Subject: Ready-to-fly camera quadcopter

Hello,

We supply hobby shops. Many of their customers want to film holidays and sports from the air but can't build or tune a craft themselves. We'd like you to design a GPS camera quadcopter that comes out of its case ready to fly. We expect to sell 30,000 a year.

It should hover for 12 minutes with its camera on, and hold its place by GPS and compass in a breeze of 8 m/s. Ready to fly, it may weigh 850 g at most. The carrying case is already chosen. It is 500 x 500 mm and 240 mm high inside, and the propellers must stay on.

The shops stock one battery, so please use it: a three-cell lithium-polymer pack, 11.1 V and 2,200 mAh, rated for 25C. It is 34 mm wide, 24 mm high and 103 to 107 mm long, with an EC3 plug. Customers must be able to change it in the field without tools.

The camera records 720p video on a microSD card and sends a live picture to a phone by 5.8 GHz Wi-Fi. Before take-off the pilot sets the view anywhere from level to at least 40 degrees down. The rotors must not shake the picture visibly.

People will land on mown grass, so keep everything but the landing gear at least 80 mm off the ground. A level drop from 0.3 m on to turf must break nothing. The craft flies in dry weather from 0 to 40 °C, often in full sun, and must be easy to see from below at dusk.

The factory cost should stay under 120 dollars with battery and camera, but without the handset. How you make it, and with whom, is up to you.

Kind regards

**Design reasoning**

## What twelve minutes allows

The pack holds 11.1 V x 2.2 Ah = 24.4 Wh. If 18% stays in reserve, 20 Wh remain, and 12 minutes then allow 100 W. At equal efficiency, hover power grows with mass to the power 1.5. A craft at the 850 g limit would need about 20% more than one of 750 g and fly for 10 minutes. So flight time sets the mass budget: **750 g**, or 1.84 N per rotor.

Other cases:
- **Full throttle:** I estimate hover at 5,300 rpm and the top at 8,500. Thrust grows with speed squared, so a rotor gives 1.84 x (8,500/5,300)² = 4.7 N.
- **Drop from 0.3 m:** 0.75 x 9.81 x 0.3 = 2.2 J. If turf and legs give 20 mm, the mean deceleration is 15 g. With the weight added, each leg carries 16 x 7.36 N / 2 = 59 N on average. If the force rises evenly, its peak is twice that, 118 N.

## Layout: what loses and why

| Choice | Taken | Alternative | Why it loses |
|---|---|---|---|
| Rotor | 205 mm | 150 mm | ideal power goes with 1/diameter: 137 W, 8.8 min |
| | | 240 mm | 7.5 mm between discs; 487.5 mm of the case's 500 |
| Frame | two moulded shells with arms and motor pods | plates and tubes | many cut pieces and much hand work at 30,000 a year, against the cost aim |
| Compass | on a folding mast | on the roof | too close to the supply current |
| | | on a fixed mast | 251 mm high; the case has 240 |
| Camera | rubber balls, tilt by hand | motorised gimbal | 60 g more means 112 W and 10.7 min, and it costs more |

The motors stand on a 350 mm diagonal, 247.5 mm apart. That leaves 42.5 mm between discs and a swept square of 452.5 mm.

## Keeping the compass away from 35 A

The supply joints on the flight board are 7 mm apart and carry 35 A at most. Such a pair makes a field of 2e-7 x 35 x 0.007 / r². At 20 mm, in a housing that stands on the roof, that is 120 µT, more than twice the earth's field. At 73 mm, the height of the GPS board above the flight board, it is 9 µT. Against a level field of some 20 µT that can still turn the heading by 24°, so the flight board must correct the compass for the current.

The mast leans 34° aft and folds 40° further, which brings the craft down to about 218 mm. Two O-rings, squeezed from 1.5 to 1.2 mm, damp the hinge. A sprung tongue in the roof catches a tooth under the mast, so that the compass returns to level.

## Rotor drive

Each propeller sits directly on an outrunner of 1,100 rpm/V, with no gears to wear or pay for. The torque constant is 60/(2π x 1,100) = 0.0087 N m/A, so the stator's 10 A give 0.087 N m. Full throttle needs about 0.07 N m.

Two 3 x 8 x 4 bearings stand 16.5 mm apart between centres. The shaft slides through them and is pressed 0.012 mm tight into the bell, so no pressing force passes through the balls. A clip under the lower bearing carries the thrust. Its bowed washer preloads the bearings with about 8 N, more than the 4.7 N of thrust.

## Arms that work as tubes

Thrust bends an arm with 4.7 N x 77 mm = 0.36 N m at its kink, which is little for a section 15 to 18 mm high: even the lower shell alone would stay under 10 MPa, against some 50 for PC-ABS. Twist matters more, and an open channel resists it poorly. Tongues of the lower shell therefore enter pockets of the upper one with 0.06 mm of play at their ends and outer faces, and 19 screws close the seam from below. The speed controllers lie in the arms under open gills.

## Rubber balls against shake

The hovering rotors excite the camera at 5,300/60 = 88 Hz. Four hollow silicone balls with 0.5 mm walls carry it between two plates 10.6 mm apart. In 30 Shore A, I estimate, it would bounce at 45 Hz and roll at 65 Hz, which is too close to the rotors: without damping the balls would pass on 1/((88/65)² - 1) = 1.2 times the shake in roll. To roll at 44 Hz, half the rotors' rate, it needs (44/65)² = 0.46 of that stiffness or less. The balls must therefore be of 10 Shore A, with a modulus of about 0.4 MPa against 1.1, or 0.36 of the stiffness. The model still reckons with 30. The change brings roll to 65 x √0.36 = 39 Hz and bounce to 27 Hz. The balls then pass on 1/((88/39)² - 1) = 0.24 of the shake in roll and 0.1 in bounce. The lens drum turns on trunnions with rubber friction rings, from level to 45° down.

## Battery bay

The bay is 36 mm wide and 27.5 mm high. A closed-cell pad 12 mm thick takes up the spread in length: a 103 mm pack squeezes it by 1.2 mm, a 107 mm pack by 5.2 mm. The door's feet bear on the pack close to the hinge, which spares the latch. At 4 x 8.7 = 35 A the pack stays below its 25C rating of 55 A.

## Pieces, materials, processes

At this volume steel moulds pay for every shaped plastic piece. They ask for draft, even walls and few slides.

| Pieces | Material | Process |
|---|---|---|
| Shells, battery door, bay roof | PC-ABS, tough in a knock | injection moulded |
| Legs, propellers, mast, magnet cages | PA6-GF30, stiff | injection moulded |
| Mast foot, GPS puck | ASA, for sun | injection moulded |
| Camera case, lens head, bracket, damper plates | ABS, shaded and lightly loaded | injection moulded |
| Lamp lenses | translucent white PC | injection moulded |
| Damper balls | silicone, to become 10 Shore A | compression moulded |
| Motor bases and bells | aluminium A380 | die-cast, turned, drilled, tapped |
| Flux rings | mild steel | turned from tube |
| Shafts | stainless 420 | cut, grooved, hardened, ground |
| GPS shield | copper | blanked |
| Antenna lobes | brass wire | bent, gold plated |
| Pads | foam | die-cut |
| Eleven boards | FR4 | etched and populated |

Stators, magnets, bearings, connectors, camera modules, pins and screws are bought.

## Leads, assembly, service

Motor, lamp and controller are soldered into one set on the bench and plug into the flight board through a keyed connector. All four connectors are wired alike. About 120 mm of the mast lead hangs under the roof, so the upper shell can be held tilted above the hull while it is plugged in.

The lower shell takes lamps, motors, controllers, bay roof and flight board, in that order. The upper shell follows with its finished mast, then the door, the legs, the bracket and the finished camera unit. Propellers and pack come last.

In the field, the handset is switched off first. Then a finger presses the door's latch through a notch in the roof, the plug is parted, and the pack slides out aft. A propeller comes off with two screws.

## Check against the brief

| Target | Verdict |
|---|---|
| 30,000 a year | not shown: shaped plastics moulded, motor castings die-cast, but cycle and assembly times for 120,000 motors a year have to be worked out |
| 12 min hover | to be tested; 20 Wh / 100 W = 12 min |
| Hold in 8 m/s | to be tested with the compass corrected; thrust is about 2.6 times weight |
| 850 g | to be weighed; the budget is 750 g |
| Case 500 x 500 x 240 mm | met, 452.5 x 452.5 x 218 mm with the mast folded |
| Stock pack, no tools | met, 34 x 24 mm in 36 x 27.5 mm, 103 to 107 mm long; finger latch |
| 720p, card, live Wi-Fi | provided; radio range to be tested |
| 40° down | met, 45° |
| No visible shake | to be tested once the balls are of 10 Shore A; by the sum above they then pass on about a quarter of the shake in roll and a tenth in bounce |
| 80 mm clear | met, 96 mm under the video antenna |
| 0.3 m drop | to be tested; first work out the leg screws at 118 N a leg, and the lips of such soft balls, which hold the camera less firmly |
| 0 to 40 °C, sun | to be tested; the pack's capacity at 0 °C and the sun's heat in black shells are still to be reckoned |
| Seen at dusk | to be tested; a lamp shines down from each pod |
| 120 dollars | not costed, a priced parts list is needed before release; moulded shells, direct drive and hand tilt serve it |

Trade-offs, and what they leave open:
- The flight time has no slack. 27 g too much costs over half a minute. If the craft weighs or draws too much, shells and legs must get lighter.
- On balls of 10 Shore A the camera sways more in gusts, and their lips hold it with only about 0.36 of the force that 30 Shore A would give. If that is too little in the drop, the lips must be wider.
- Without a gimbal the picture tilts with the craft.
- There is no stop button. The handset disarms the motors, and only the pack's plug isolates them. A hand at that plug, or at the latch before it, is beside the rear propellers, so on the ground the flight board must hold the motors still whenever the handset isn't heard. It must then start none, and stop all four once they have been driven below 4,000 rpm for a second: there they lift only (4,000/5,300)² = 0.57 of the weight, so the craft is standing. The handset stays off until the door is shut again. This lock isn't in the model yet, and the hazard remains until it is written and proven.
- The mast lead must be unplugged before the upper shell can be taken away.

design.py (build123d, millimetres) builds the pieces and their assembly, and ends with product, the parts list, where each made piece names the folder of its shop programs. Its other words: bodies: what moves as one, the first standing still; joins: how the copies of a body hold; joints: a tree, each at 0 in the pose drawn; after: joints that move first; holds_by: the pair that keeps a setting, or hand, or load; lifts_off: kept on by its weight, or free to be pulled out; flexible: thin and springy; followers: pushed along until they touch; cables: drawn only; order: each copy with the way it comes from, and how far; show: about six seconds of the product at work; comes_out: pulls right out; slack: loose by nature, but captive; limbs: a latch, tab or flap that bends as part of its piece; yearly: how many are made in a year; spec: the ratings, loads, sizes and flows of such a product; turn: leaves its place by turning; drives: what moves each axis; balances: it walks, flies, swims or balances. Part 1 of 3:

FILE: design.py
"""GPS camera quadcopter of the 350 class. +X is the craft's left, +Y is aft, the floor is z = 0."""

import math
from functools import cache

from build123d import *


# ---------------------------------------------------------------- airframe (heights from the seam)
SEAM = 158
DIAGONAL = 350
MOTOR_XY = DIAGONAL / 2 / math.sqrt(2)
WALL = 1.5
DRAFT = 1
TAIL_Y = 78
TAIL_LEAN = 1.5
NOSE_Y, NOSE_R = -106.6, 110
# y, half width; roof: inset, rise and crown; belly: inset, depth and crown
HULL = [
    (-107, 17.5, (2.0, 1.2, 0.2), (2.5, 1.2, 0.2)),
    (-103, 19.0, (2.8, 4.6, 0.7), (4.5, 4.8, 0.9)),
    (-97, 21.0, (3.6, 8.2, 1.2), (6.5, 9.3, 1.5)),
    (-88, 24.0, (4.4, 11.2, 1.8), (8.0, 13.3, 2.2)),
    (-76, 28.0, (5.6, 13.4, 2.4), (9.3, 15.2, 2.8)),
    (-59, 32.9, (8.0, 15.6, 3.0), (10.6, 16.0, 3.0)),
    (-34, 37.8, (11.6, 18.3, 3.7), (12.4, 16.2, 3.0)),
    (-6, 40.5, (14.0, 20.0, 4.2), (13.8, 16.2, 3.0)),
    (24, 40.9, (14.4, 20.2, 4.2), (14.0, 16.2, 3.0)),
    (53, 38.4, (13.0, 18.9, 3.9), (12.2, 16.2, 3.0)),
    (82, 33.8, (10.4, 16.4, 3.5), (8.6, 16.0, 3.0)),
]
ROOF_RAKE = ((65, 22), (TAIL_Y, 13.8))
# leading and trailing point in plan; inset and height of the two shoulders above the seam, then below it
FRONT_ARM = [
    ((9, -102.2), (22, -44.7), ((15, 7.5), (7, 10)), ((13, 9), (20, 9.5))),
    ((42.7, -112), (58.3, -90.2), ((8.5, 6.8), (4.2, 8.2)), ((7, 7.6), (7, 7.6))),
    ((109, -131.3), (115.5, -110.7), ((7, 6.2), (3.6, 7.4)), ((5.5, 6), (5.5, 6))),
]
REAR_ARM = [
    ((36, 0.2), (24, 64.2), ((24, 10.5), (6.5, 13)), ((24, 9.5), (11, 9.5))),
    ((74.4, 69.2), (52.9, 86.3), ((8.5, 8.3), (4.6, 9.8)), ((7.5, 8.4), (7, 8.4))),
    ((120.5, 111), (109.5, 129.8), ((6.5, 7), (4, 8)), ((5.5, 7.2), (5.5, 7.2))),
]
# height, radius, length and half width of the tail
POD_TOP = [(-2, 19.9, 33.7, 9.7), (0, 19.7, 33, 9.5), (5, 19.1, 31.2, 9.1), (9.5, 18.4, 29, 8.7), (11.5, 17.5, 26.5, 8.2), (12.3, 16.3, 24, 7.5)]
POD_BOWL = [(2, 19.9, 33.3, 9.6), (0, 19.7, 33, 9.5), (-5, 18.4, 31.2, 8.8), (-9.5, 15.6, 28, 7.5), (-14, 11.6, 24, 5.8)]
POD_MOUTH_D = 30.6
POD_SLOTS, POD_SLOT = [(-2.8, 23.5), (2.8, 23.5)], (1.6, 6)
# cooling slots of a left pod: centre's y, direction, radius at which the steels meet, top, foot, width
VENTS = [(0, 270, 15.6, -4.8, -10.6, 4), (0, 311, 15.6, -4.8, -10.6, 4.6), (0, 354, 15.6, -4.8, -10.6, 4)]
FRONT_VENTS = [(0, 229, 15.6, -4.8, -10.6, 4.6), (0, 190, 15.2, -6.4, -10.6, 3.6)]
# gills in the arms' trailing flanks, over the speed controllers: the first one's distance from the kink toward the root, pitch, count
FRONT_GILLS, REAR_GILLS = (12.5, 5, 5), (-11, 6, 6)
GILL, GILL_INSET, GILL_Z = (2.8, 2.5), 2.75, 2.7
# tongues of the lower shell that enter pockets of the upper one: edge (0 leading), toward (0 root, 2 tip), distance from the kink, inset
FRONT_TONGUES = [(0, 0, 13, 2.8), (0, 2, 20, 2.3), (0, 2, 46, 2.2), (1, 0, 22, 1.5), (1, 2, 16, 1.5), (1, 2, 40, 1.5)]
REAR_TONGUES = [(0, 0, 48, 2.5), (0, 0, 24, 2.3), (0, 2, 17, 2.1), (0, 2, 41, 2.1), (1, 2, 22, 1.5), (1, 2, 48, 1.5)]
TONGUE_L, TONGUE_T, TONGUE_H, TONGUE_PLAY, HULL_TONGUE_INSET = 16, 1, 1.3, 0.06, 1.25
POD_LIP_R, POD_LIPS = 18.6, [(275, 355), (215, 262)]  # the second on the front pods only
KEEL = [(3.5, -104.5), (8, -94), (11, -84), (14, -72)]
KEEL_PROUD = 0.7
BAY_DEPTH, BAY_HALF, BAY_FRONT, BAY_DRAFT = 22, 21.2, -39.8, 14
LEG_SEAT_Z, LEG_SEAT_X, LEG_SEAT_Y = -18.5, 36, (7, 52)

PAST_BELLY, PAST_POD, PAST_ROOF = -24, -16, 26  # bosses, ribs and wells are drawn out to these heights and trimmed by the skin

# screws for plastic
SCREW_D, PILOT_D, CLEAR_D, HEAD_WELL_D = 2, 1.6, 2.3, 4.4
BOSS_D, TUBE_D, SPIGOT = 4.2, 6.6, 1
SHELL_SCREW_L, SHELL_SCREW_Z = 6, -2.4
ARM_SCREW_AT = 33
BODY_SCREWS = [(30, -77), (29.5, 1.5), (32.5, 65.5)]
NOSE_SCREW = (0, -88)
POD_SCREW = (10.6, 16)  # to each side of the motor's axis, and aft of it

# ---------------------------------------------------------------- inside the airframe
PACK = (34, 105, 24)
PACK_Y, PACK_Z, PACK_PLAY, BAY_TOP = -35.5, -20, 1, 7.5  # the bay takes packs 102 to 107 long and up to 27 high
PACK_FOAM, PACK_FOAM_Z, PACK_SQUEEZE, FOAM_R = (10, 8, 12), -13, 3.2, 1.5  # closed-cell CR sponge (ASTM D1056 2C3), 5 to 9 N on the pack
BARO_AT, BARO_FOAM, BARO_WELL_D = (-12, 12), (10.4, 10.4, 2), 6.2
RIB = 1.0
BAY_RIBS, BAY_RIB_Z, BAY_RAIL_X, PACK_KEEPER = (-26, -10, 13, 34, 44, 58, 72), -9.5, 9, (16, 62)
PACK_STOP, PACK_STOP_Z, BUFFER_X, BUFFER_L = (14.4, 1.2), -6, 6.5, 7
GUARD_W, GUARD_Y, GUARD_T, GUARD_BOSS_D, USB_WAY, SOUND_WAY = 39, (-39, 14), 1.1, 5.8, 13, 14  # the bay's roof, between pack and flight board
ARM_RIBS, ROOF_BOWS = (19, 97), ((-66, 12), (30, 17))
MOTOR_WELL_D, MOTOR_CLEAR_D, MOTOR_BOSS_D = 6, 3.3, 8.2
MOUNT_PILOT_Z, MOUNT_BOSS_Z, SHELL_PILOT_Z = -15.6, -14.4, 4.4
PLUG_AT, PLUG_W, PLUG_H = (3, 77, -1), 8, 16.4  # EC3 pair with 3.5 mm bullets; it lies across the pack's end, just inside the door
SOCKET_L, PLUG_L, PLUG_NOSE, BULLET_PITCH = 16, 17, 8, 8
PIGTAIL_BEND, LEAD_WALL, SUPPLY_LEAD_D, PACK_LEAD_D = (24, 74), (28, 60), 3, 3.4  # 16 and 14 AWG
LEAD_CLIP_BORE, LEAD_CLIP_W, LEAD_CLIP_T, LEAD_CLIP_REACH = 5.3, 5, 0.8, 6.1
CLIP_POST, CLIP_POST_Z = (31, 21.5), -2
ARM_PLUG, ARM_PLUG_NOSE, ARM_PLUG_PITCH, CRADLE_PITCH = (12, 20, 5.2), 5, 3.5, 10  # a mated MR30 pair
FRONT_PLUG_AT, REAR_PLUG_AT = (15, -67), (37, 39)
MAIN_BOARD = (52, 54, 1.6)
MAIN_Y, MAIN_Z = -20, 12
MAIN_HOLES = [(x, y) for x in (-21.2, 21.2) for y in (-22, 22)]
GROMMET_D, GROMMET_WAIST, GROMMET_LIP = 6, 4.2, 1.2
EYELET_D, EYELET_L, EYELET_FLANGE, BOARD_SCREW_L = 3, 3.7, (5.6, 0.4), 14
ESC_BOARD = (48, 15, 1.2)
ESC_AT, ESC_Z = 64, -1.2
ESC_HOLES, ESC_HOLE_D, ESC_POST_D = [(x, y) for x in (-15, 3) for y in (-7.5, 7.5)], 1.8, 3.4
LAMP_Y, LENS_W, LENS_L, LENS_DROP, LENS_WALL = 18.7, 6.2, 7.4, 3.6, 1.1
LAMP_BOARD = (12, 14.6, 0.8)
LAMP_BOARD_Y, LAMP_Z, LAMP_SCREW_Y = 22.3, -3.5, 26.6
SMALL_SCREW_D, SMALL_SCREW_L, SMALL_PILOT_D = 1.7, 5, 1.35
GUIDE_R, GUIDE_D, GUIDE_ANGLES = 15.2, 1.6, (140, 167, 194)  # lamp leads are wedged between these posts and the pod's wall
LEAD_HOLE, LEAD_HOLE_D = (0, -55.5), 6.4  # passes a JST SH plug
BEEPER_Y, SOUND_SLOT, SOUND_SLOTS = -35.2, (2, 7), [(-5.6, -51), (5.6, -51)]
BELLY_GATE, BELLY_GATE_D = (0, -47.2), 4.4  # the stub of the lower shell's sprue, which backs the pack's stop
# solder pads in each board's own coordinates
ESC_PHASE_PADS = [(21.6, -4.8), (21.6, 0), (21.6, 4.8)]
ESC_POWER_PADS, ESC_SIGNAL_PAD, ESC_LAMP_PADS = [(-21.6, -4.6), (-21.6, 4.6)], (-21.8, 0), [(-11.8, 4.6), (-9, 4.6)]
MAIN_BATTERY_PADS, MAIN_BATTERY_HOLE_D = [(13.5, 22), (6.5, 22)], 2.5
MAIN_FRONT_PADS, MAIN_FRONT_SIGNAL = [(15, -23.6), (10.6, -23.6)], (6.6, -23.6)
MAIN_REAR_PADS, MAIN_REAR_SIGNAL = [(23.2, 13.5), (23.2, 9)], (23.2, 4.6)
MAIN_GPS_PLUG, MAIN_CAMERA_PLUG, MAIN_AERIAL, USB_X = (0, -23.6), (0, -23.6), (-23.6, -12), -2
LAMP_PADS, FINE_PITCH, PLUG_PITCH = [(-4, 2), (4, 2)], 2.7, 1

# ---------------------------------------------------------------- battery door
DOOR_GAP, DOOR_BACK_Y, DOOR_BACK_R = 0.3, 85, 125
DOOR_PIN_D, DOOR_PIN_L, DOOR_PIN_Y, DOOR_PIN_Z, DOOR_KNUCKLE_D = 1.5, 24, 80.6, -22.7, 4
DOOR_LUG_X, PIN_GRIP = (8.3, 12), 0.01
DOOR = [(0, -22), (21, -22), (22.6, -16.8), (25.8, -15.4), (30.6, -8), (34.6, 0), (30.8, 7.5), (26, 13.8), (0, 13.8)]
DOOR_RIBS, DOOR_RIB_Y, DOOR_RIB_Z, DOOR_FOOT_Z = (-7, -2.4, 2.4, 7), 78.5, (-20.8, -11), (-19.5, -15.5)
DOOR_TAPER, DOOR_SWING, LATCH_BEND = 8, 208, 4.5
LATCH_W, LATCH_T, LATCH_TAPER, LATCH_Z, LATCH_TIP_Y, LATCH_BARB = 16, 1.0, 0.5, 9.8, 62.6, 1.1
CATCH_Y, CATCH_L, CATCH_LAND, CATCH_RIBS, CATCH_RAMP = 65.5, 4.2, 0.3, (-6, 0, 6), 35
NOTCH_Y, NOTCH_W, SHELF_Y, SHELF_Z, SHELF_SLOPE = 70.4, 18, 72, 8.7, 3  # the pressed latch lands on the notch's floor

# ---------------------------------------------------------------- legs (heights from the floor)
LEG_ARC_R, LEG_ARC_X, LEG_ARC_Z = 200, -112.5, 2
LEG_WALL, STRUT_WALL = 1.8, 2.4
SKID_X, SKID_EDGE_X, SKID_OUT_X = 86, 91.5, 95.5
SKID = [(-61, 0), (55, 0), (62, 6), (64, 18), (48, 21.4), (30, 22.8), (-4, 22), (-24, 18.6), (-60, 11), (-70, 14.2), (-77.4, 14), (-78.5, 10), (-72, 1.8)]
SKID_FACE = [(-60.5, 1.2), (53.6, 1.2), (60, 6), (61, 13.5), (47, 18), (30, 19.6), (-4, 17.4), (-24, 13.2), (-59.5, 6.8), (-69, 9.4), (-73, 9.2), (-74.5, 7), (-70.2, 3.4)]
SKID_RIBS = [(-56, 0), (-24, -15), (15, 42), (41, 0)]  # y and lean
SKID_BOSS = (-1, 11)
STRUT_RIBS = (45, 68, 91, 114)
# height, front edge, width and depth
FRONT_STRUT = [(14, -19.8, 15, 6.2), (40, -13.8, 15, 6.6), (66, -8.3, 15, 7.2), (92, -3.3, 15.2, 8.2), (117, 1.4, 15.4, 9.6), (141, 6.5, 16, 10.4)]
REAR_STRUT = [(14, 2.8, 10, 6.0), (40, 11.6, 10, 6.3), (66, 20.0, 10.4, 6.7), (92, 27.8, 11, 7.5), (117, 34.4, 11.8, 9.0), (141, 39.6, 12.4, 10)]
LEG_PAD_X, LEG_PAD_T = 22.6, 3
LEG_GUSSETS, LEG_GUSSET_T, LEG_GUSSET_Z = (7.2, 19, 39.6, 48.4), 1.8, 129.5
LEG_SCREWS, LEG_KEY, LEG_KEY_D, LEG_KEY_H = [(x, y) for x in (25.6, 32.2) for y in (13, 44)], (29, 34), 2.9, 2
LEG_SCREW_D, LEG_SCREW_L, LEG_PILOT_D, LEG_PILOT_L, LEG_BOSS_D = 2.5, 12, 2, 9.6, 5.4

# ---------------------------------------------------------------- motor (heights from its seat)
MOTOR_Z = -7
MOTOR_HOLES = [(9.5, 45), (8, 135), (9.5, 225), (8, 315)]  # four M3, in pairs 19 and 16 apart
MOTOR_FLOOR = 1.6
BASE_D, BASE_T, BASE_PAD_T, TUBE_OD, TUBE_BORE, TUBE_TOP = 27, 2.2, 4.5, 10, 6.6, 20.5
BEARING, BALL_D = (3, 8, 4), 1.6  # 693ZZ
SEAT_D = BEARING[1] - 0.006  # fit M6: the rings stay tight in the warm aluminium
WASHER, WASHER_GAP = (3.2, 5.8, 0.15), 0.5  # the bowed washer is 0.7 high when free, and preloads the bearings with 8 N
STATOR_SEAT_D, BASE_PAD_D, BASE_VENT_R, BASE_VENT_D = 12, 6.4, 9.6, 4.4
STATOR_D, STATOR_Z, STATOR_H, SLOTS, COIL_END = 22, 8.5, 11, 12, 2.2
STATOR_HUB_R, TOOTH_W, SHOE_T, SHOE_ARC, COIL_R, COIL_W, COIL_L = 6.6, 1.7, 0.9, 23, 7.1, 3.6, 2.8
POLES, MAGNET_T, MAGNET_ARC = 14, 1.65, 20
CAGE_R, CAGE_TOOTH_ARC, CAGE_TOOTH_L = 11.6, 5.2, 4
CAGE_GATE_R, CAGE_NOTCH_W = 12.45, 3.6  # a notch keeps the gate's stub off the flux ring
CAN_D, CAN_ID, CAN_Z, CAN_TOP = 28, 26, 8, 23.5
BELL_FOOT, BELL_WEB_Z, BELL_RIM_Z, BELL_TOP, PILOT_OD, PILOT_H = 21.5, 24.5, 24.9, 27, 8, 4.5
BELL_FLAT_R, BELL_VENT_R, BELL_VENT_D, BELL_VENTS = 11.8, 8, 4.4, (60, 120, 240, 300)
SPIGOT_D, BREAK = CAN_ID - 0.05, 0.3  # the gap takes retaining compound
SHAFT_D, SHAFT_Z, CLIP_GROOVE_D, CLIP_GROOVE_W, CLIP_T = 3, -2.5, 2.3, 0.65, 0.6
JOURNAL_D, BELL_BORE = SHAFT_D - 0.004, SHAFT_D - 0.016  # 3 g5: it slides in the bearings, and is pressed into the bell
GRUB_Z, GRUB_L, GRUB_GROOVE_D, GRUB_GROOVE_W = BELL_TOP + 2.2, 2.5, 2.4, 2.1

# ---------------------------------------------------------------- propeller (heights from its seat)
PROP_R = 102.5
HUB_D, HUB_TOP_D, HUB_RIM, HUB_H = 24.4, 14, 2.4, 9
PROP_SCREW_R, PROP_SCREW_Z, PROP_WELL_D = 7.5, 4, 5.1  # wells for the heads of M2.5 ISO 4762
HUB_WINDOW = (6.8, 10.2, 40, 85)  # radii and angles
# radius, chord in plan, drop over the chord (a pitch of 115), thickness, height of the chord's middle
BLADE = [(10, 10.4, 0.8, 2.4, 1.7), (16, 11.2, 3.8, 2.6, 2.3), (26, 14.2, 6.6, 2.4, 2.0), (40, 18.6, 7.6, 2.1, 1.6), (55, 20.8, 7.0, 1.8, 1.3), (70, 19.4, 5.4, 1.6, 1.2), (85, 15.8, 3.6, 1.4, 1.0), (96, 11.6, 2.3, 1.2, 0.8), (PROP_R, 8, 1.5, 1.1, 0.7)]
BLADE_EDGE, BLADE_CAMBER = 0.6, 0.035
# name, side, end, clockwise from above, angle of the blades
ROTORS = [("front left", 1, -1, True, 44), ("front right", -1, -1, False, -49), ("rear right", -1, 1, True, 52), ("rear left", 1, 1, False, -48)]

# ---------------------------------------------------------------- mast and puck (heights from the seam)
RECESS_D, RECESS_Z = 32, 22.4
FOOT_D, FOOT_TOP_D, FOOT_TOP, FOOT_WALL = 27.4, 23.6, 35, 1.3
FOOT_SCREWS = [(-8.7, 3), (8.7, 3)]
PIVOT_Y, PIVOT_Z, MAST_PIN_D, MAST_PIN_L = -5.3, 29.3, 2, 20
MAST_LEAN, MAST_FOLD, SLOT_EDGE_Y = 34, 40, 9.8
MAST_W, MAST_T, MAST_WALL, MAST_PLAY = 10.6, 5.8, 1.9, 0.2
MAST_FLANGE, MAST_FLANGE_T = (10.4, 31.6, 40.6), 1.5
MAST_RING, MAST_RING_SQUEEZE, KNUCKLE_R, CHEEK_T = (5, 1.5), 0.3, 4, 1.3  # O-rings 5 x 1.5 between knuckle and cheeks
# the detent: a tooth under the knuckle stands behind the nose of a tongue in the roof; about 3 N at the puck overcome it
TOOTH_R, TOOTH_TIP, TOOTH_WIDTH, TOOTH_FLANK = 6, 1, 8, 20
DETENT_W, DETENT_Y, DETENT_SLOT, DETENT_RISE, DETENT_RAMP, DETENT_BEND = 9.6, (-8.8, 1.4), 1, 0.8, 50, 6
ROOF_HOLE, ROOF_HOLE_D, PUCK_HOLE, MAST_HOLE_D = (0, 6.2), 4.2, (0, 31), 3.4
ROOF_GATE, ROOF_GATE_Z = (0, 10.4), 25.2  # the stub of the upper shell's sprue, under the foot
PUCK_SEAM, PUCK_WALL = 88, 1.2
PUCK = [(0, 18.4), (16, 19.8), (17.4, 29), (16.6, 46), (14, 59.5), (0, 62)]
# height, then how far the sides, the front and the rear stand in
PUCK_TRAY = [(88.8, -0.1, -0.1, -0.1), (PUCK_SEAM, 0, 0, 0), (86.2, 0.7, 0.9, 1.1), (84, 2.4, 3, 3.4), (82, 5.2, 6.2, 7)]
PUCK_LID = [(87.2, -0.2, -0.2, -0.3), (PUCK_SEAM, 0, 0, 0), (90.2, 1, 1.3, 1.6), (92.2, 2.6, 3.2, 3.8), (93.4, 4.8, 5.4, 6.4)]
PUCK_FLOOR = PUCK_TRAY[-1][0]
PUCK_SCREWS, PUCK_SCREW_Z = [(0, 24.4), (0, 55.6)], 86.4
MAST_SCREWS = [(-3, 37.4), (3, 37.4)]
GPS_BOARD, GPS_Y, GPS_Z = (27, 25.4, 0.8), 40, 86.6
GPS_NOTCHES, GPS_NOTCH_D = [(x, y) for x in (-13.5, 13.5) for y in (-8, 5)], 1.6  # pegs in them keep the compass in line with the craft
SHIELD, SHIELD_R, SHIELD_HOLE_D = (17, 24.4, 0.3), 4, 4.2
PATCH, LID_RIB_X, LID_PINCH = (25, 25, 2), 7, 0.04
FEED_AT, FEED_PIN, FEED_HOLE_D = (0, -2), (0.8, 1.8), 1

# ---------------------------------------------------------------- camera and its mount (heights from the floor)
MOUNT_Y, DAMPER_PITCH, PLATE_SIZE, PLATE_R, PLATE_H = -43.5, 40, 58, 9, 5.7
DAMPER_Z, DAMPER_GAP, DAMPER_D, DAMPER_NECK, DAMPER_BORE, DAMPER_LIP = 124, 10.6, 11.8, 6.6, 4.6, 8.4
DAMPER_WALL = 0.5  # in 30 Shore A the camera swings at about 45 Hz, half the rotors' rate in a hover
MOUNT_SCREWS = [(x, y) for x in (-10.5, 10.5) for y in (-66, -48)]
PLATE_SCREWS, DRIVER_HOLE_D = [(x, y) for x in (-24.6, 24.6) for y in (-54, -46)], 5  # beside the camera, so that the finished mount screws on
BRACKET_W, BRACKET_Y, BRACKET_H = 30, (-78, -42), 4
WING, WING_BOSS_Z = (55.2, 14), 140.6
BRACKET_HORN, BRACKET_HORN_Z = (12.4, -75.4), 139.9
CAMERA_SEAM, CAMERA_WALL = 110.5, 1.3
CAMERA = [(0, -79.3), (14.5, -78.6), (18, -64), (19.2, -42), (17, -14), (0, -9)]
CAMERA_BOTTOM = [(111.5, -0.1, 0, -0.1), (CAMERA_SEAM, 0, 0.1, 0), (107, 0.7, 0.5, 1.8), (103.5, 2.3, 1.1, 6.5), (100.4, 4.6, 2, 17), (98.3, 7.4, 3.2, 31)]
CAMERA_TOP = [(109.5, -0.1, 0, -0.1), (CAMERA_SEAM, 0, 0.1, 0), (112.6, 0.9, 0.3, 1), (115, 3.4, 0.9, 3), (117.2, 5.2, 2.6, 5.5)]
CAMERA_SCREWS = [(x, y) for x in (-10.5, 10.5) for y in (-58.5, -26)]
CAMERA_BOARD, CAMERA_BOARD_Y, CAMERA_BOARD_Z = (32, 42, 1), -42, 109.25
CAMERA_PILOT_Z, PAST_CAMERA = 104, 96
VIDEO_MODULE, SINK, SINK_BASE, SINK_FINS, SINK_WINDOW = (15.4, 15.4, 2.4), (14, 14, 6), 1.4, 5, 17
CAMERA_VENTS, CAMERA_VENT = [(x, -55) for x in (-5.1, -1.7, 1.7, 5.1)], (1.6, 14)
CARD_Y, CARD_SLOT, SOCKET_SLOT = -44, (14.6, 3.2), (12, 4.6)  # left for a microSD card, 11 x 1, right for the lead's JST SH plug; down from the seam
SCOOP_X, SCOOP_R = 15.6, 9  # a fingertip's way to card and plug
EYE_Y, EYE_Z, EYE_D, EYE_W, EYE_TILT = -72.4, 104.3, 11.4, 12, 45
TAB_X, TAB_W, TAB_L, TAB_T = 4.7, 1.8, 8, 1.8  # the tilt's stops
TRUNNION_D, TRUNNION_L, SADDLE_GAP, SADDLE_T, BEZEL_D, BEZEL_OUT = 3, 2.3, 0.8, 1.5, 8, 6.2
MODULE_W, MODULE_L, MODULE_Y, BARREL_D = 6.5, 5, -3, 5.4
ANTENNA_Y, LOBE_R, LOBE_ARC, LOBE_WIRE, LOBE_BEND, LOBE_START = 10.5, 14.3, 105, 0.7, 1.5, 1.6
STEM_D, DIELECTRIC_D, CORE_D, STEM_GRIP, CORE_BARE = 2.2, 1.7, 0.5, 3, 2  # RG405


# ================================================================ modelling helpers
def tan(degrees):
    return math.tan(math.radians(degrees))


def polar(r, degrees):
    return r * math.cos(math.radians(degrees)), r * math.sin(math.radians(degrees))


def both_sides(points):
    return [(side * x, y) for x, y in points for side in (1, -1)]


def symmetric(half):
    """A closed outline from its +X half."""
    return [*half, *((-x, y) for x, y in reversed(half) if x)]


def shifted(points, steps, closed=False):
    """A polyline whose sides are each moved to their left by their step."""
    pts = [Vector(*p) for p in points]
    ends = list(zip(pts, pts[1:] + pts[:1] * closed))
    steps = steps if isinstance(steps, list) else [steps] * len(ends)
    sides = [(Vector(a.Y - b.Y, b.X - a.X).normalized(), step) for (a, b), step in zip(ends, steps)]
    pairs = zip(sides[-1:] + sides, sides) if closed else zip(sides[:1] + sides, sides + sides[-1:])
    moved = []
    for p, ((m, s), (n, t)) in zip(pts, pairs):
        turn = m.cross(n).Z
        move = (m + n).normalized() * ((s + t) / 2) if abs(turn) < 0.35 else Vector(s * n.Y - t * m.Y, t * m.X - s * n.X) / turn
        moved.append((p.X + move.X, p.Y + move.Y))
    return moved


def rounded(points, reach):
    """A closed outline in XY whose corners are blended over that reach."""
    pts = [Vector(*p) for p in points]
    toward = lambda p, q: p + (q - p).normalized() * min(reach, 0.45 * (q - p).length)
    corners = [(toward(p, a), p, toward(p, b)) for a, p, b in zip(pts[-1:] + pts, pts, pts[1:] + pts[:1])]
    return Wire([e for c, d in zip(corners, corners[1:] + corners[:1]) for e in (Edge.make_bezier(*c), Edge.make_line(c[2], d[0]))])


def even(rows, count):
    """Rows of sizes at even steps, on curves through the given ones that never overshoot: a loft through uneven sections bulges."""
    steps = [math.hypot(b[0] - a[0], max(abs(v - u) for u, v in zip(a[1:], b[1:]))) for a, b in zip(rows, rows[1:])]
    rates = [[(v - u) / h for u, v in zip(a, b)] for a, b, h in zip(rows, rows[1:], steps)]
    slopes = [rates[0], *([2 * p * q / (p + q) if p * q > 0 else 0 for p, q in zip(a, b)] for a, b in zip(rates, rates[1:])), rates[-1]]
    out = []
    for i in range(count):
        s, k = i * sum(steps) / (count - 1), 0
        while k < len(steps) - 1 and s > steps[k]:
            s, k = s - steps[k], k + 1
        t, h = s / steps[k], steps[k]
        out.append(tuple((1 + 2 * t) * (1 - t) ** 2 * a + t * (1 - t) ** 2 * h * p + t * t * (3 - 2 * t) * b + t * t * (t - 1) * h * q for a, b, p, q in zip(rows[k], rows[k + 1], slopes[k], slopes[k + 1])))
    return out


def lofted(wires, ruled=False):
    with BuildPart() as body:
        loft([Face(w) for w in wires], ruled=ruled)
    return body.part


def peg(at, tip, root, d, draft=0.6):
    """A round boss or core pin along Z, d across at its tip and growing toward its root."""
    wide = d + 2 * abs(root - tip) * tan(draft)
    with BuildPart() as pin:
        with BuildSketch(Plane.XZ):
            Polygon((0, tip), (d / 2, tip), (wide / 2, root), (0, root), align=None)
        revolve(axis=Axis.Z)
    return Pos(*at) * pin.part


def pilot(at, tip, root, d):
    """The cored hole for a screw that cuts its own thread: d across at half its depth."""
    return peg(at, tip, root, d - abs(root - tip) * tan(0.6))


def pad(at, tip, root, w, l, r=0.0, draft=0.6, turn=0):
    """A rib, pad or window along Z, w by l at its tip and growing toward its root."""
    grow = abs(root - tip) * tan(draft)
    with BuildPart() as block:
        for z, more in ((tip, 0), (root, grow)):
            with BuildSketch(Plane.XY.offset(z)):
                RectangleRounded(w + 2 * more, l + 2 * more, r + more) if r else Rectangle(w + 2 * more, l + 2 * more)
        loft(ruled=True)
    return Pos(*at) * Rot(Z=turn) * block.part


def wedge(points, tip, root, draft=0.6):
    """An anticlockwise outline drawn along Z, growing from its tip toward its root."""
    grown = shifted(points, -abs(root - tip) * tan(draft), closed=True)
    return lofted([Wire.make_polygon([(x, y, z) for x, y in outline]) for outline, z in ((points, tip), (grown, root))], ruled=True)


def across(points, half):
    """A side outline of (y, z) drawn along X to both sides."""
    with BuildPart() as bar:
        with BuildSketch(Plane.YZ):
            add(Face(Wire.make_polygon(points)))
        extrude(amount=half, both=True)
    return bar.part


def rod(start, way, length, d):
    return Solid.make_cylinder(d / 2, length, Plane(start, z_dir=way))


def hood(rows, up, wall=0.0, blend=2.5, bulge=0.12, ruled=False, first=0, past=0.2):
    """A body that stands on a seam and runs a little past it. A row is the two points on the seam, the inset and height
    of the shoulder over each, and the crown between them. With a wall it is the room inside that body."""
    up, planes, nets = Vector(up), [], []
    for a, b, ((ia, ha), (ib, hb)), crown in rows:
        way = Vector(b) - Vector(a)
        w = way.length
        planes.append(Plane(a, x_dir=way, z_dir=way.cross(up)))
        nets.append([(0, 0), (ia * (0.5 - bulge), ha / 2), (ia, ha), ((ia + w - ib) / 2, (ha + hb) / 2 + 2 * crown), (w - ib, hb), (w - ib * (0.5 - bulge), hb / 2), (w, 0)])
    space = [[plane.from_local_coords(p) for p in net] for plane, net in zip(planes, nets)]
    wires = []
    for k in range(first, len(rows)):
        net = nets[k]
        if wall:
            steps = []
            for i in range(6):
                side = space[k][i + 1] - space[k][i]
                runs = [space[j][i] + space[j][i + 1] - space[k][i] - space[k][i + 1] for j in (k - 1, k + 1) if 0 <= j < len(rows)]
                leans = [abs(side.cross(run).normalized().dot(planes[k].z_dir)) for run in runs]
                steps.append(-wall * sum(1 / math.sqrt(1 - lean**2) for lean in leans) / len(leans))
            net = shifted(net, steps)
        p = [Vector(*q) for q in net]
        toward = lambda a, b: a + (b - a).normalized() * min(blend - wall / 2, 0.6 * (b - a).length)
        curves = []
        for foot, flank, shoulder in (p[:3], p[:3:-1]):
            flank = Vector(flank.X, max(flank.Y, 0.4 * shoulder.Y))
            top, t = toward(shoulder, flank), -past
            curves.append([(foot * (1 - t) ** 2 + flank * (2 * t * (1 - t)) + top * t**2, flank * (1 - t) + top * t, top), (top, shoulder, toward(shoulder, p[3]))])
        (side_a, bend_a), (side_b, bend_b) = curves
        spans = [side_a, bend_a, (bend_a[2], p[3], bend_b[2]), bend_b[::-1], side_b[::-1]]
        wires.append(planes[k] * Wire([*(Edge.make_bezier(*span) for span in spans), Edge.make_line(side_b[0], side_a[0])]))
    return lofted(wires, ruled)


def dish(half, rows, wall=0.0, blend=6):
    """A bowl from a plan outline that draws in from row to row; it is cut off at its seam. With a wall, the room in it, which begins a little past the seam."""
    wide, front, rear, wires = max(x for x, _ in half), half[0][1], half[-1][1], []
    seam, rows = rows[1][0], even(rows, 14)
    for k, (z, *insets) in enumerate(rows):
        a, b = rows[max(k - 1, 0)], rows[min(k + 1, len(rows) - 1)]
        dx, d0, d1 = (inset + wall * math.hypot(1, (b[i] - a[i]) / (b[0] - a[0])) for i, inset in enumerate(insets, 1))
        points = [(x * (wide - dx) / wide, front + d0 + (y - front) * (1 - (d0 + d1) / (rear - front)), z) for x, y in symmetric(half)]
        wires.append(rounded(points, blend))
    up = rows[-1][0] > rows[0][0]
    with BuildPart() as bowl:
        add(lofted(wires))
        if wall:
            split(bisect_by=Plane.XY.offset(rows[-1][0] + (-wall if up else wall)), keep=Keep.BOTTOM if up else Keep.TOP)
        else:
            split(bisect_by=Plane.XY.offset(seam), keep=Keep.TOP if up else Keep.BOTTOM)
    return bowl.part


def turned(profile, blended=(), r=0.8):
    """A round piece from its half section of (r, z); the corners that are listed are blended."""
    with BuildPart() as piece:
        with BuildSketch(Plane.XZ) as section:
            add(Face(Wire.make_polygon(profile)))
            for corner in blended:
                fillet(section.vertices().sort_by_distance(corner)[0], r)
        revolve(axis=Axis.Z)
    return piece.part


def sector(r0, r1, start, end):
    """The outline of a part of a ring in XY."""
    arc = lambda r, a, b: Edge.make_three_point_arc(polar(r, a), polar(r, (a + b) / 2), polar(r, b))
    return Wire([arc(r1, start, end), Edge.make_line(polar(r1, end), polar(r0, end)), arc(r0, end, start), Edge.make_line(polar(r0, start), polar(r1, start))])


# ================================================================ the airframe's skin; side is 1 above the seam and -1 below
POD_PLACES = [(side * MOTOR_XY, end * MOTOR_XY) for _, side, end, _, _ in ROTORS]


def arm_place(side, end, distance):
    """A place on the middle line of an arm, at that distance from its outer end, with X toward the motor."""
    kink, tip = (FRONT_ARM if end < 0 else REAR_ARM)[1:]
    inner, outer = ((Vector(*row[0]) + Vector(*row[1])) / 2 for row in (kink, tip))
    way = (outer - inner).normalized()
    at = outer - way * distance
    return Pos(side * at.X, at.Y) * Rot(Z=math.degrees(math.atan2(way.Y, side * way.X)))


def plan(place, x=0, y=0):
    p = (place * Pos(x, y)).position
    return p.X, p.Y


ARMS = [(side, end) for _, side, end, _, _ in ROTORS]
ESC_PLACES = [arm_place(side, end, ESC_AT) for side, end in ARMS]
ESC_PEGS = [plan(place, *hole) for place in ESC_PLACES for hole in ESC_HOLES]
POD_SCREWS = [(x + dx, y + dy) for x, y in POD_PLACES for dx, dy in both_sides([POD_SCREW])]
SHELL_SCREWS = [*(plan(arm_place(side, end, ARM_SCREW_AT)) for side, end in ARMS), *both_sides(BODY_SCREWS), NOSE_SCREW, *POD_SCREWS]
MOTOR_SCREWS = [(x + polar(*hole)[0], y + polar(*hole)[1]) for x, y in POD_PLACES for hole in MOTOR_HOLES]
MAIN_POSTS = [(x, MAIN_Y + y) for x, y in MAIN_HOLES]
ARM_PLUGS = [(side * x, y) for side, end in ARMS for x, y in [FRONT_PLUG_AT if end < 0 else REAR_PLUG_AT]]


def seam_place(side, start, toward, inside, distance, inset):
    """A place on a straight edge of the seam, that far from its start and inset from it, with X along the edge and Y inward."""
    start, toward, inside = (Vector(side * x, y) for x, y in (start, toward, inside))
    way = (toward - start).normalized()
    hand = math.copysign(1, way.cross(inside - start).Z)
    at = start + way * distance + Vector(-way.Y, way.X) * (hand * inset)
    return Pos(at) * Rot(Z=math.degrees(math.atan2(hand * way.Y, hand * way.X)))


def flank_place(side, end, edge, toward, distance, inset):
    rows = FRONT_ARM if end < 0 else REAR_ARM
    return seam_place(side, rows[1][edge], rows[toward][edge], rows[1][1 - edge], distance, inset)


TONGUE_PLACES = [flank_place(side, end, *tongue) for side, end in ARMS for tongue in (FRONT_TONGUES if end < 0 else REAR_TONGUES)]
TONGUE_PLACES += [seam_place(side, (a[1], a[0]), (b[1], b[0]), (0, 0), (b[0] - a[0]) / 2, HULL_TONGUE_INSET) for side in (1, -1) for a, b in zip(HULL[5:7], HULL[6:8])]
GILL_PLACES = [flank_place(side, end, 1, 0, first + k * pitch, GILL_INSET) for side, end in ARMS for first, pitch, count in [FRONT_GILLS if end < 0 else REAR_GILLS] for k in range(count)]


def tongues(top, foot, play=0.0, outward=0.0, inward=0.0):
    """The seam's tongues along arms and hull and round the pods; larger, they are their roots or their pockets."""
    solids = [place * pad((0, (TONGUE_T + inward - outward) / 2), top, foot, TONGUE_L + 2 * play, TONGUE_T + 2 * play + outward + inward) for place in TONGUE_PLACES]
    for side, end in ARMS:
        for a, b in POD_LIPS[: 2 if end < 0 else 1]:
            a, b, more = *((a, b) if side > 0 else (180 - b, 180 - a)), math.degrees(play / POD_LIP_R)
            lip = Face(sector(POD_LIP_R - TONGUE_T - play - inward, POD_LIP_R + play + outward, a - more, b + more))
            solids.append(Pos(side * MOTOR_XY, end * MOTOR_XY, foot) * Solid.extrude(lip, (0, 0, top - foot)))
    return solids


def hull(side, wall=0.0):
    table = even([(y, w, *(roof if side > 0 else belly)) for y, w, roof, belly in HULL], 34)
    rows = [((-w, y, 0), (w, y, 0), ((inset, rise), (inset, rise)), crown) for y, w, inset, rise, crown in table]
    return hood(rows, (0, 0, side), wall, first=int(wall > 0), past=0.3)


def arm(table, side, wall=0.0):
    rows = [((*lead, 0), (*trail, 0), above if side > 0 else below, 0.35) for lead, trail, above, below in table]
    return hood(rows, (0, 0, side), wall, blend=2, ruled=True)


def pod(side, wall=0.0):
    rows, wires = POD_TOP if side > 0 else POD_BOWL, []
    for k, (z, r, tail, half) in enumerate(rows):
        a, b = rows[max(k - 1, 0)], rows[min(k + 1, len(rows) - 1)]
        r, tail, half = (size - wall * math.hypot(1, (b[i] - a[i]) / (b[0] - a[0])) for size, i in ((r, 1), (tail, 2), (half, 3)))
        with BuildLine(Plane.XY.offset(z)) as drop:
            Bezier((r, 0), (r, 0.3 * tail), (half, tail))
            Line((half, tail), (-half, tail))
            Bezier((-half, tail), (-r, 0.3 * tail), (-r, 0))
            ThreePointArc((-r, 0), (0, -r), (r, 0))
        wires.append(drop.wire())
    with BuildPart() as bowl:
        add(lofted(wires))
        if wall:
            split(bisect_by=Plane.XY.offset(rows[-1][0] - side * wall), keep=Keep.BOTTOM if side > 0 else Keep.TOP)
    return bowl.part


def tail_cut(side):
    """All that lies behind the door's frame, which leans forward from the seam for draft."""
    return across([(TAIL_Y + 10 * tan(TAIL_LEAN), -10 * side), (TAIL_Y + 30, -10 * side), (TAIL_Y + 30, 40 * side), (TAIL_Y - 40 * tan(TAIL_LEAN), 40 * side)], 45)


@cache
def airframe(side, wall=0.0):
    """Hull, arms and pods on one side of the seam; with a wall, the room inside them."""
    with BuildPart() as frame:
        add(hull(side, wall))
        if side > 0:
            (y0, z0), (y1, z1) = shifted(ROOF_RAKE, -wall)
            add(across([(2 * y0 - y1, 2 * z0 - z1), (1.5 * y1 - y0 / 2, 1.5 * z1 - z0 / 2), (y1 + 20, 2 * z0 - z1)], 45), mode=Mode.SUBTRACT)
            add(peg((0, 0), RECESS_Z - wall, RECESS_Z + 6, RECESS_D + 1.4 * wall, 15), mode=Mode.SUBTRACT)
        else:
            length = TAIL_Y + 12 - BAY_FRONT - wall
            add(pad((0, TAIL_Y + 12 - length / 2), wall - BAY_DEPTH, -12, 2 * (BAY_HALF - wall), length, 4.5 - wall, BAY_DRAFT))
            y0, y1 = LEG_SEAT_Y[0] + wall / 2, LEG_SEAT_Y[1] - wall / 2
            x = LEG_SEAT_X - wall
            seat = [(-x, y0), (x, y0), (x, y1), (-x, y1)]
            flare = [(-x, y0 - 22), (x, y0 - 22), (x + 5, y1 + 9), (-x - 5, y1 + 9)]
            add(lofted([Pos(Z=z) * rounded(outline, 5) for outline, z in ((seat, LEG_SEAT_Z + wall), (flare, -3 + wall))], ruled=True))
        if not wall:
            if side < 0:
                add(hull(side, -KEEL_PROUD) & wedge(symmetric(KEEL), -22, -3.5, 6))
            nose = pad((0, NOSE_Y), -10, 10, 44, 8) - peg((0, NOSE_Y + NOSE_R), 12 * side, -12 * side, 2 * NOSE_R - 24 * tan(8), 8)
            add(nose, mode=Mode.SUBTRACT)
        add(tail_cut(side).moved(Pos(Y=0.5 * (wall == WALL))), mode=Mode.SUBTRACT)
        arms = [arm(table, side, wall) for table in (FRONT_ARM, REAR_ARM)]
        add([*arms, *(a.mirror(Plane.YZ) for a in arms)])
        bowl = pod(side, wall)
        with Locations(*POD_PLACES):
            add(bowl)
        if not wall:
            split(bisect_by=Plane.XY, keep=Keep.TOP if side > 0 else Keep.BOTTOM)
    return frame.part


# ================================================================ shells and door
PACK_HALF, PACK_END = PACK[0] / 2 + PACK_PLAY, PACK_Y + PACK[1]
POST_Z, GROMMET_Z = BAY_TOP + 0.2, MAIN_Z - GROMMET_LIP
PLATE_TOP = DAMPER_Z + DAMPER_GAP / 2 + PLATE_H
PACK_STOP_Y = PACK_Y + PACK_SQUEEZE - PACK_FOAM[2]
BOARD_SCREW_Z = GROMMET_Z + EYELET_L + EYELET_FLANGE[1]
GUIDES = [(side * (MOTOR_XY + x), end * MOTOR_XY + y) for side, end in ARMS for x, y in (polar(GUIDE_R, angle) for angle in GUIDE_ANGLES[: 3 if end > 0 else 1])]
LAMPS = [(x, y + LAMP_Y) for x, y in POD_PLACES]
LAMP_SCREWS = [(x, y + LAMP_SCREW_Y) for x, y in POD_PLACES]


@cache
def vents():
    """Each cooling slot is two steels that meet in the wall: the outer ones rise from below, the inner ones come from above."""
    outer, inner = [], []
    for side, end in ARMS:
        for y, angle, r, top, foot, width in VENTS + FRONT_VENTS * (end < 0):
            place = Pos(side * MOTOR_XY, end * MOTOR_XY + y) * Rot(Z=angle if side > 0 else 180 - angle)
            meet, half = r - (top - foot) / 2 * tan(3), width / 2
            outer.append(place * wedge([(meet + (top - foot) * tan(3), -half), (r + 4, -half - 1), (r + 4, half + 1), (meet + (top - foot) * tan(3), half)], top, foot - 1, 3))
            inner.append(place * wedge([(r - 3.2, 0.5 - half), (meet + 0.02, -half), (meet + 0.02, half), (r - 3.2, half - 0.5)], foot, top + 0.3, 3))
    return outer, inner


def shell_holes():
    """What the outside of the lower shell's mould forms: screw wells, pilots for legs and mount, windows."""
    holes = []
    for at in SHELL_SCREWS:
        holes += [peg(at, SHELL_SCREW_Z, PAST_BELLY, HEAD_WELL_D), peg(at, -SPIGOT, SHELL_SCREW_Z, CLEAR_D)]
    for at in MOTOR_SCREWS:
        holes += [peg(at, MOTOR_Z - MOTOR_FLOOR, PAST_POD, MOTOR_WELL_D), peg(at, MOTOR_Z, MOTOR_Z - MOTOR_FLOOR, MOTOR_CLEAR_D)]
    holes += [pilot(at, LEG_SEAT_Z + LEG_PILOT_L, LEG_SEAT_Z - 1, LEG_PILOT_D) for at in both_sides(LEG_SCREWS)]
    holes += [peg(at, LEG_SEAT_Z + LEG_KEY_H + 0.4, LEG_SEAT_Z - 1, LEG_KEY_D + 0.2) for at in both_sides([LEG_KEY])]
    holes += [pilot(at, MOUNT_PILOT_Z, -BAY_DEPTH - 1, PILOT_D) for at in MOUNT_SCREWS]
    holes += [pad(at, POD_BOWL[-1][0] + WALL + 0.1, PAST_POD, LENS_W + 0.2, LENS_L + 0.2, 1.3) for at in LAMPS]
    holes += [pad(at, -16.5, PAST_BELLY, *SOUND_SLOT, 0.8, 2) for at in SOUND_SLOTS]
    return [*holes, pad(LEAD_HOLE, -16.5, PAST_BELLY, LEAD_HOLE_D, LEAD_HOLE_D, 2, 2)]


def shell_pilots():
    """The blind holes that the inside of the lower shell's mould forms."""
    holes = [peg(at, -SPIGOT, 0.5, BOSS_D + 0.1, 5) for at in SHELL_SCREWS]
    holes += [pilot(at, BOARD_SCREW_Z - BOARD_SCREW_L - 0.6, POST_Z + 1, PILOT_D) for at in MAIN_POSTS]
    holes += [pilot(CLIP_POST, CLIP_POST_Z - SHELL_SCREW_L, CLIP_POST_Z + 1, PILOT_D)]
    return holes + [pilot(at, LAMP_Z + LAMP_BOARD[2] - SMALL_SCREW_L - 0.6, LAMP_Z + 1, SMALL_PILOT_D) for at in LAMP_SCREWS]


def cradle(at):
    """A rib with a notch for an arm's plug."""
    return pad(at, -0.3, -BAY_DEPTH - 1, ARM_PLUG[0] + 3, RIB + 0.2) - pad(at, -ARM_PLUG[2] / 2, 1, ARM_PLUG[0] + 0.1, 4, draft=2)

def make_lower_shell():
    posts = [peg(at, POST_Z, -BAY_DEPTH, BOSS_D - 0.2) + [pad(at, POST_Z, -BAY_DEPTH, GROMMET_D - 0.4, RIB, turn=turn) for turn in (0, 90)] for at in MAIN_POSTS]
    posts += [peg(BELLY_GATE, POST_Z, -BAY_DEPTH, BELLY_GATE_D)]
    with BuildPart() as room:
        add(airframe(-1, WALL))
        add(vents()[1])
        bosses = [peg(at, 0, PAST_BELLY, TUBE_D) for at in SHELL_SCREWS]
        bosses += [peg(at, MOTOR_Z, PAST_POD, MOTOR_BOSS_D) for at in MOTOR_SCREWS]
        bosses += [peg(at, LAMP_Z, PAST_POD, 3.8) for at in LAMP_SCREWS]
        bosses += [peg(at, ESC_Z, -12, ESC_POST_D) for at in ESC_PEGS]
        bosses += [peg(at, -0.2, -10, GUIDE_D) for at in GUIDES]
        bosses += [peg(at, LEG_SEAT_Z + LEG_PILOT_L + 1.2, -BAY_DEPTH, LEG_BOSS_D) for at in both_sides(LEG_SCREWS)]
        bosses += [peg(at, LEG_SEAT_Z + LEG_KEY_H + 1.6, -BAY_DEPTH, LEG_KEY_D + 2.5) for at in both_sides([LEG_KEY])]
        bosses += [peg(at, MOUNT_BOSS_Z, -BAY_DEPTH, BOSS_D) for at in MOUNT_SCREWS]
        bosses += [peg(CLIP_POST, CLIP_POST_Z, -BAY_DEPTH, BOSS_D)]
        add(bosses + posts, mode=Mode.SUBTRACT)
        add(tongues(0, -6, outward=0.7), mode=Mode.SUBTRACT)
        # the bay: side ribs, floor rails, the front stop with its buffers and the wall that keeps the supply leads out; then the plugs' cradles and the arms' cross ribs
        ribs = [pad(at, BAY_RIB_Z, -BAY_DEPTH - 1, 24, RIB) for at in both_sides([(PACK_HALF + 12, y) for y in BAY_RIBS])]
        ribs += [pad(at, PACK_Z, -BAY_DEPTH - 1, RIB, TAIL_Y - PACK_Y - 6, draft=5) for at in both_sides([(BAY_RAIL_X, (TAIL_Y + PACK_Y) / 2)])]
        ribs += [pad((0, PACK_STOP_Y - PACK_STOP[1] / 2 - 0.07), PACK_STOP_Z, -BAY_DEPTH - 1, *PACK_STOP)]
        ribs += [pad(at, PACK_STOP_Z - 1, -BAY_DEPTH - 1, RIB, BUFFER_L) for at in both_sides([(BUFFER_X, PACK_STOP_Y + BUFFER_L / 2 - 0.7)])]
        ribs += [pad((PACK_HALF + 0.6, sum(LEAD_WALL) / 2), -0.5, -BAY_DEPTH - 1, RIB, LEAD_WALL[1] - LEAD_WALL[0])]
        ribs += [cradle((x, y + way * CRADLE_PITCH / 2)) for x, y in ARM_PLUGS for way in (1, -1)]
        ribs += [arm_place(side, end, at) * pad((0, 0), -3.6 if at < ESC_AT else -5.5, -14, RIB, 20) for side, end in ARMS for at in ARM_RIBS if at < ESC_AT or end < 0]
        add(ribs, mode=Mode.SUBTRACT)
    with BuildPart() as shell:
        add(airframe(-1))
        add([peg(at, PLATE_TOP + WALL - SEAM, -16, BOSS_D + 0.2, 2) for at in MOUNT_SCREWS])
        add(room.part, mode=Mode.SUBTRACT)
        add([post & pad((0, 0), POST_Z + 1, -8, 200, 200) for post in posts])
        add(tongues(TONGUE_H, 0))
        add([peg(at, -0.1, ESC_Z - 0.5, ESC_HOLE_D - 0.2, 1) for at in ESC_PEGS])
        for side in (1, -1):  # the door's hinge lugs
            x, width = side * sum(DOOR_LUG_X) / 2, DOOR_LUG_X[1] - DOOR_LUG_X[0]
            lug = [(TAIL_Y - 6, -BAY_DEPTH + 0.3), (DOOR_PIN_Y - 0.5, DOOR_PIN_Z - 1.9), (DOOR_PIN_Y, DOOR_PIN_Z + 1.9), (TAIL_Y - 6, -BAY_DEPTH + 1.2)]
            add([Pos(x, 0) * across(lug, width / 2), rod((x - width / 2, DOOR_PIN_Y, DOOR_PIN_Z), (1, 0, 0), width, DOOR_KNUCKLE_D)])
        add([*shell_holes(), *shell_pilots(), *vents()[0], rod((-15, DOOR_PIN_Y, DOOR_PIN_Z), (1, 0, 0), 30, DOOR_PIN_D - PIN_GRIP)], mode=Mode.SUBTRACT)
    return shell.part


def roof_holes():
    """What the outside of the upper shell's mould forms."""
    holes = [peg(at, 9, 14, POD_MOUTH_D, 2) for at in POD_PLACES]
    holes += [pad((x + dx, y + dy), 8.4, 14, *POD_SLOT, 0.7, 3) for x, y in POD_PLACES for dx, dy in POD_SLOTS]
    holes += [peg(at, RECESS_Z - WALL - 0.3, RECESS_Z + 1, CLEAR_D, 1) for at in FOOT_SCREWS]
    shelf = across([(SHELF_Y - 15, 0), (SHELF_Y + 15, 0), *((SHELF_Y + y, SHELF_Z + y * tan(SHELF_SLOPE)) for y in (15, -15))], NOTCH_W)
    holes += [pad((0, NOTCH_Y + 6), SHELF_Z - 1, PAST_ROOF, NOTCH_W, 12, 1.2, 1) - shelf]  # the finger's way to the latch
    holes += [place * pad((0, 0), GILL_Z, 16, *GILL, 0.5, 2) for place in GILL_PLACES]
    (y0, y1), floor = DETENT_Y, RECESS_Z - WALL - 0.3  # the slot that frees the detent's tongue
    around = pad((0, (y0 - DETENT_SLOT + y1) / 2), floor, RECESS_Z + 1, DETENT_W + 2 * DETENT_SLOT, y1 - y0 + DETENT_SLOT, draft=1)
    holes += [around - pad((0, y1), RECESS_Z + 2, floor - 1, DETENT_W - 0.1, 2 * (y1 - y0) - 0.1, draft=1)]
    return [*holes, peg(ROOF_HOLE, RECESS_Z - WALL - 0.3, RECESS_Z + 1, ROOF_HOLE_D, 1)]


def detent_nose():
    """Its rear ramp bears on the tooth of the raised mast."""
    y, z, run = PIVOT_Y - TOOTH_TIP / 2, PIVOT_Z - TOOTH_R, 1 / tan(DETENT_RAMP)
    top, below = z + DETENT_RISE, z - RECESS_Z + 0.1
    return across([(y + below * run, z - below), (y - DETENT_RISE * run, top), (y - DETENT_RISE * run - 0.5, top), (DETENT_Y[0] + 0.2, z - below)], TOOTH_WIDTH / 2)


def tongue_pockets():
    return tongues(TONGUE_H + 0.1, -1, TONGUE_PLAY, inward=0.7)


def make_upper_shell():
    bosses = [peg(at, -SPIGOT, PAST_ROOF, BOSS_D) for at in SHELL_SCREWS]
    with BuildPart() as room:
        add(airframe(1, WALL))
        add(bosses + [peg(at, 0, 16, ESC_POST_D - 0.4) for at in ESC_PEGS], mode=Mode.SUBTRACT)
        # ribs that keep the pack down, the door's catch, the cheeks and floor of its notch, and two roof bows
        ribs = [pad(at, BAY_TOP, PAST_ROOF, RIB - 0.1, PACK_KEEPER[1] - PACK_KEEPER[0]) for at in both_sides([(BAY_RAIL_X, sum(PACK_KEEPER) / 2)])]
        tip, rise = LATCH_Z + LATCH_T + 0.2, (CATCH_L - CATCH_LAND) * tan(CATCH_RAMP)
        catch = [(CATCH_Y, tip), (CATCH_Y + CATCH_LAND, tip), (CATCH_Y + CATCH_L, tip + rise), (CATCH_Y + CATCH_L + 0.3, PAST_ROOF), (CATCH_Y - 2 * CATCH_L, PAST_ROOF), (CATCH_Y - 0.02, tip + rise)]
        ribs += [across(catch, LATCH_W) & pad((x, CATCH_Y), tip, PAST_ROOF, RIB, 30) for x in CATCH_RIBS]
        ribs += [pad((0, SHELF_Y + 5), BAY_TOP, PAST_ROOF, NOTCH_W + 2.4, 10)]
        ribs += [pad((0, y), z, PAST_ROOF, 70, RIB) for y, z in ROOF_BOWS]
        add(ribs, mode=Mode.SUBTRACT)
    with BuildPart() as shell:
        add(airframe(1))
        add(room.part, mode=Mode.SUBTRACT)
        add([boss & pad((0, 0), 1, -2, 400, 400) for boss in bosses])
        add([peg(ROOF_GATE, ROOF_GATE_Z, RECESS_Z - 0.5, 2.6, 1), detent_nose()])
        add(tongue_pockets(), mode=Mode.SUBTRACT)
        add([*roof_holes(), *(pilot(at, SHELL_PILOT_Z, -2, PILOT_D) for at in SHELL_SCREWS)], mode=Mode.SUBTRACT)
    return shell.part


def guard_holes():
    return [peg(at, GROMMET_Z + 0.1, POST_Z - 1, CLEAR_D - 0.1, 1) for at in MAIN_POSTS]


def make_bay_roof():
    """It keeps the pack's soft pouch off the flight board's underside, and the supply leads out of the bay."""
    (y0, y1), top = GUARD_Y, POST_Z + GUARD_T
    with BuildPart() as guard:
        add(pad((0, (y0 + y1) / 2), top, POST_Z, GUARD_W, y1 - y0, 1.5, DRAFT))
        add([peg(at, GROMMET_Z, POST_Z, GUARD_BOSS_D, DRAFT) for at in MAIN_POSTS])
        add([pad((math.copysign(GUARD_W / 2 - 0.5, x), y + 2), top, POST_Z, 7, 7.6, 1.5, DRAFT) for x, y in MAIN_POSTS if y < y0])
        usb_way = pad((USB_X, MAIN_Y + MAIN_BOARD[1] / 2 + 5.2), POST_Z - 1, top + 1, USB_WAY, 10, 1, DRAFT)
        sound_way = pad((0, BEEPER_Y - 1), POST_Z - 1, top + 1, SOUND_WAY, 10, 1, DRAFT)
        add([*guard_holes(), usb_way, sound_way], mode=Mode.SUBTRACT)
    return guard.part


AFT = Plane((0, 0, 0), x_dir=(-1, 0, 0), z_dir=(0, 1, 0))  # its Z points aft and its Y up


def door_body(wall=0.0):
    front, back = TAIL_Y + DOOR_GAP, DOOR_BACK_Y + 1
    outlines = [(shifted(symmetric(DOOR), wall + (y - front) * tan(DOOR_TAPER), closed=True), y) for y in (front - wall, back)]
    with BuildPart() as cap:
        add(lofted([AFT * Pos(Z=y) * rounded(points, 1.6) for points, y in outlines], ruled=True))
        with Locations((0, DOOR_BACK_Y - DOOR_BACK_R)):
            Cylinder(DOOR_BACK_R - wall, 60, mode=Mode.INTERSECT)
    return cap.part


def door_notches():
    """The finger notch over the latch and the gaps for the shell's lugs."""
    notches = [AFT * pad((0, LATCH_Z + LATCH_T + 5), TAIL_Y - 1, DOOR_BACK_Y + 1, NOTCH_W, 10.1, draft=0.6)]
    return notches + [AFT * pad((side * sum(DOOR_LUG_X) / 2, DOOR_PIN_Z), TAIL_Y - 1, DOOR_BACK_Y + 1, DOOR_LUG_X[1] - DOOR_LUG_X[0] + 0.4, 6.4, draft=0.6) for side in (1, -1)]


def make_battery_door():
    top = LATCH_Z + LATCH_T
    with BuildPart() as door:
        add(door_body())
        add(door_body(WALL), mode=Mode.SUBTRACT)
        # the ribs tie the knuckle to the wall; their feet bear on the pack close to the hinge, which spares the latch
        add([AFT * pad((x, (z0 + z1) / 2), y, DOOR_BACK_Y - 1, RIB, z1 - z0) for x in DOOR_RIBS for y, (z0, z1) in ((DOOR_RIB_Y, DOOR_RIB_Z), (PACK_END, DOOR_FOOT_Z))])
        add(rod((-DOOR_LUG_X[0], DOOR_PIN_Y, DOOR_PIN_Z), (1, 0, 0), 2 * DOOR_LUG_X[0], DOOR_KNUCKLE_D))
        add(door_notches(), mode=Mode.SUBTRACT)
        tongue = [(DOOR_BACK_Y - 0.8, LATCH_Z - LATCH_TAPER), (DOOR_BACK_Y - 0.8, top - 0.15), (CATCH_Y, top), (CATCH_Y, top + LATCH_BARB), (CATCH_Y - 0.5, top + LATCH_BARB), (LATCH_TIP_Y, top - 0.3), (LATCH_TIP_Y, LATCH_Z)]
        add(across(tongue, LATCH_W / 2) & AFT * pad((0, top), LATCH_TIP_Y - 1, DOOR_BACK_Y, LATCH_W - 0.6, 6, draft=1))
        add(rod((-15, DOOR_PIN_Y, DOOR_PIN_Z), (1, 0, 0), 30, DOOR_PIN_D + 0.2), mode=Mode.SUBTRACT)
    return door.part


def lens_body(wall=0.0):
    floor = POD_BOWL[-1][0]
    with BuildPart() as cup:
        if wall:
            add(pad((0, 0), floor - LENS_DROP + wall, LAMP_Z + 1, LENS_W - 2 * wall - 0.6, LENS_L - 2 * wall - 0.6, 0.4))
        else:
            add(pad((0, 0), floor - LENS_DROP, floor, LENS_W - 1.4, LENS_L - 1.4, 0.7, 10))
            add(pad((0, 0), floor, floor + WALL, LENS_W - 0.05, LENS_L - 0.05, 1.2))
            add(pad((0, 0), floor + WALL, LAMP_Z, LENS_W + 1.6, LENS_L + 0.1, 1.2))
    return cup.part


def make_lamp_lens():
    with BuildPart() as lens:
        add(lens_body())
        add(lens_body(LENS_WALL), mode=Mode.SUBTRACT)
    return lens.part


# ================================================================ legs
INWARD = Plane((0, 0, 0), x_dir=(0, 1, 0), z_dir=(1, 0, 0))  # its X is aft, its Y up and its Z outboard
LEG_TOP = SEAM + LEG_SEAT_Z
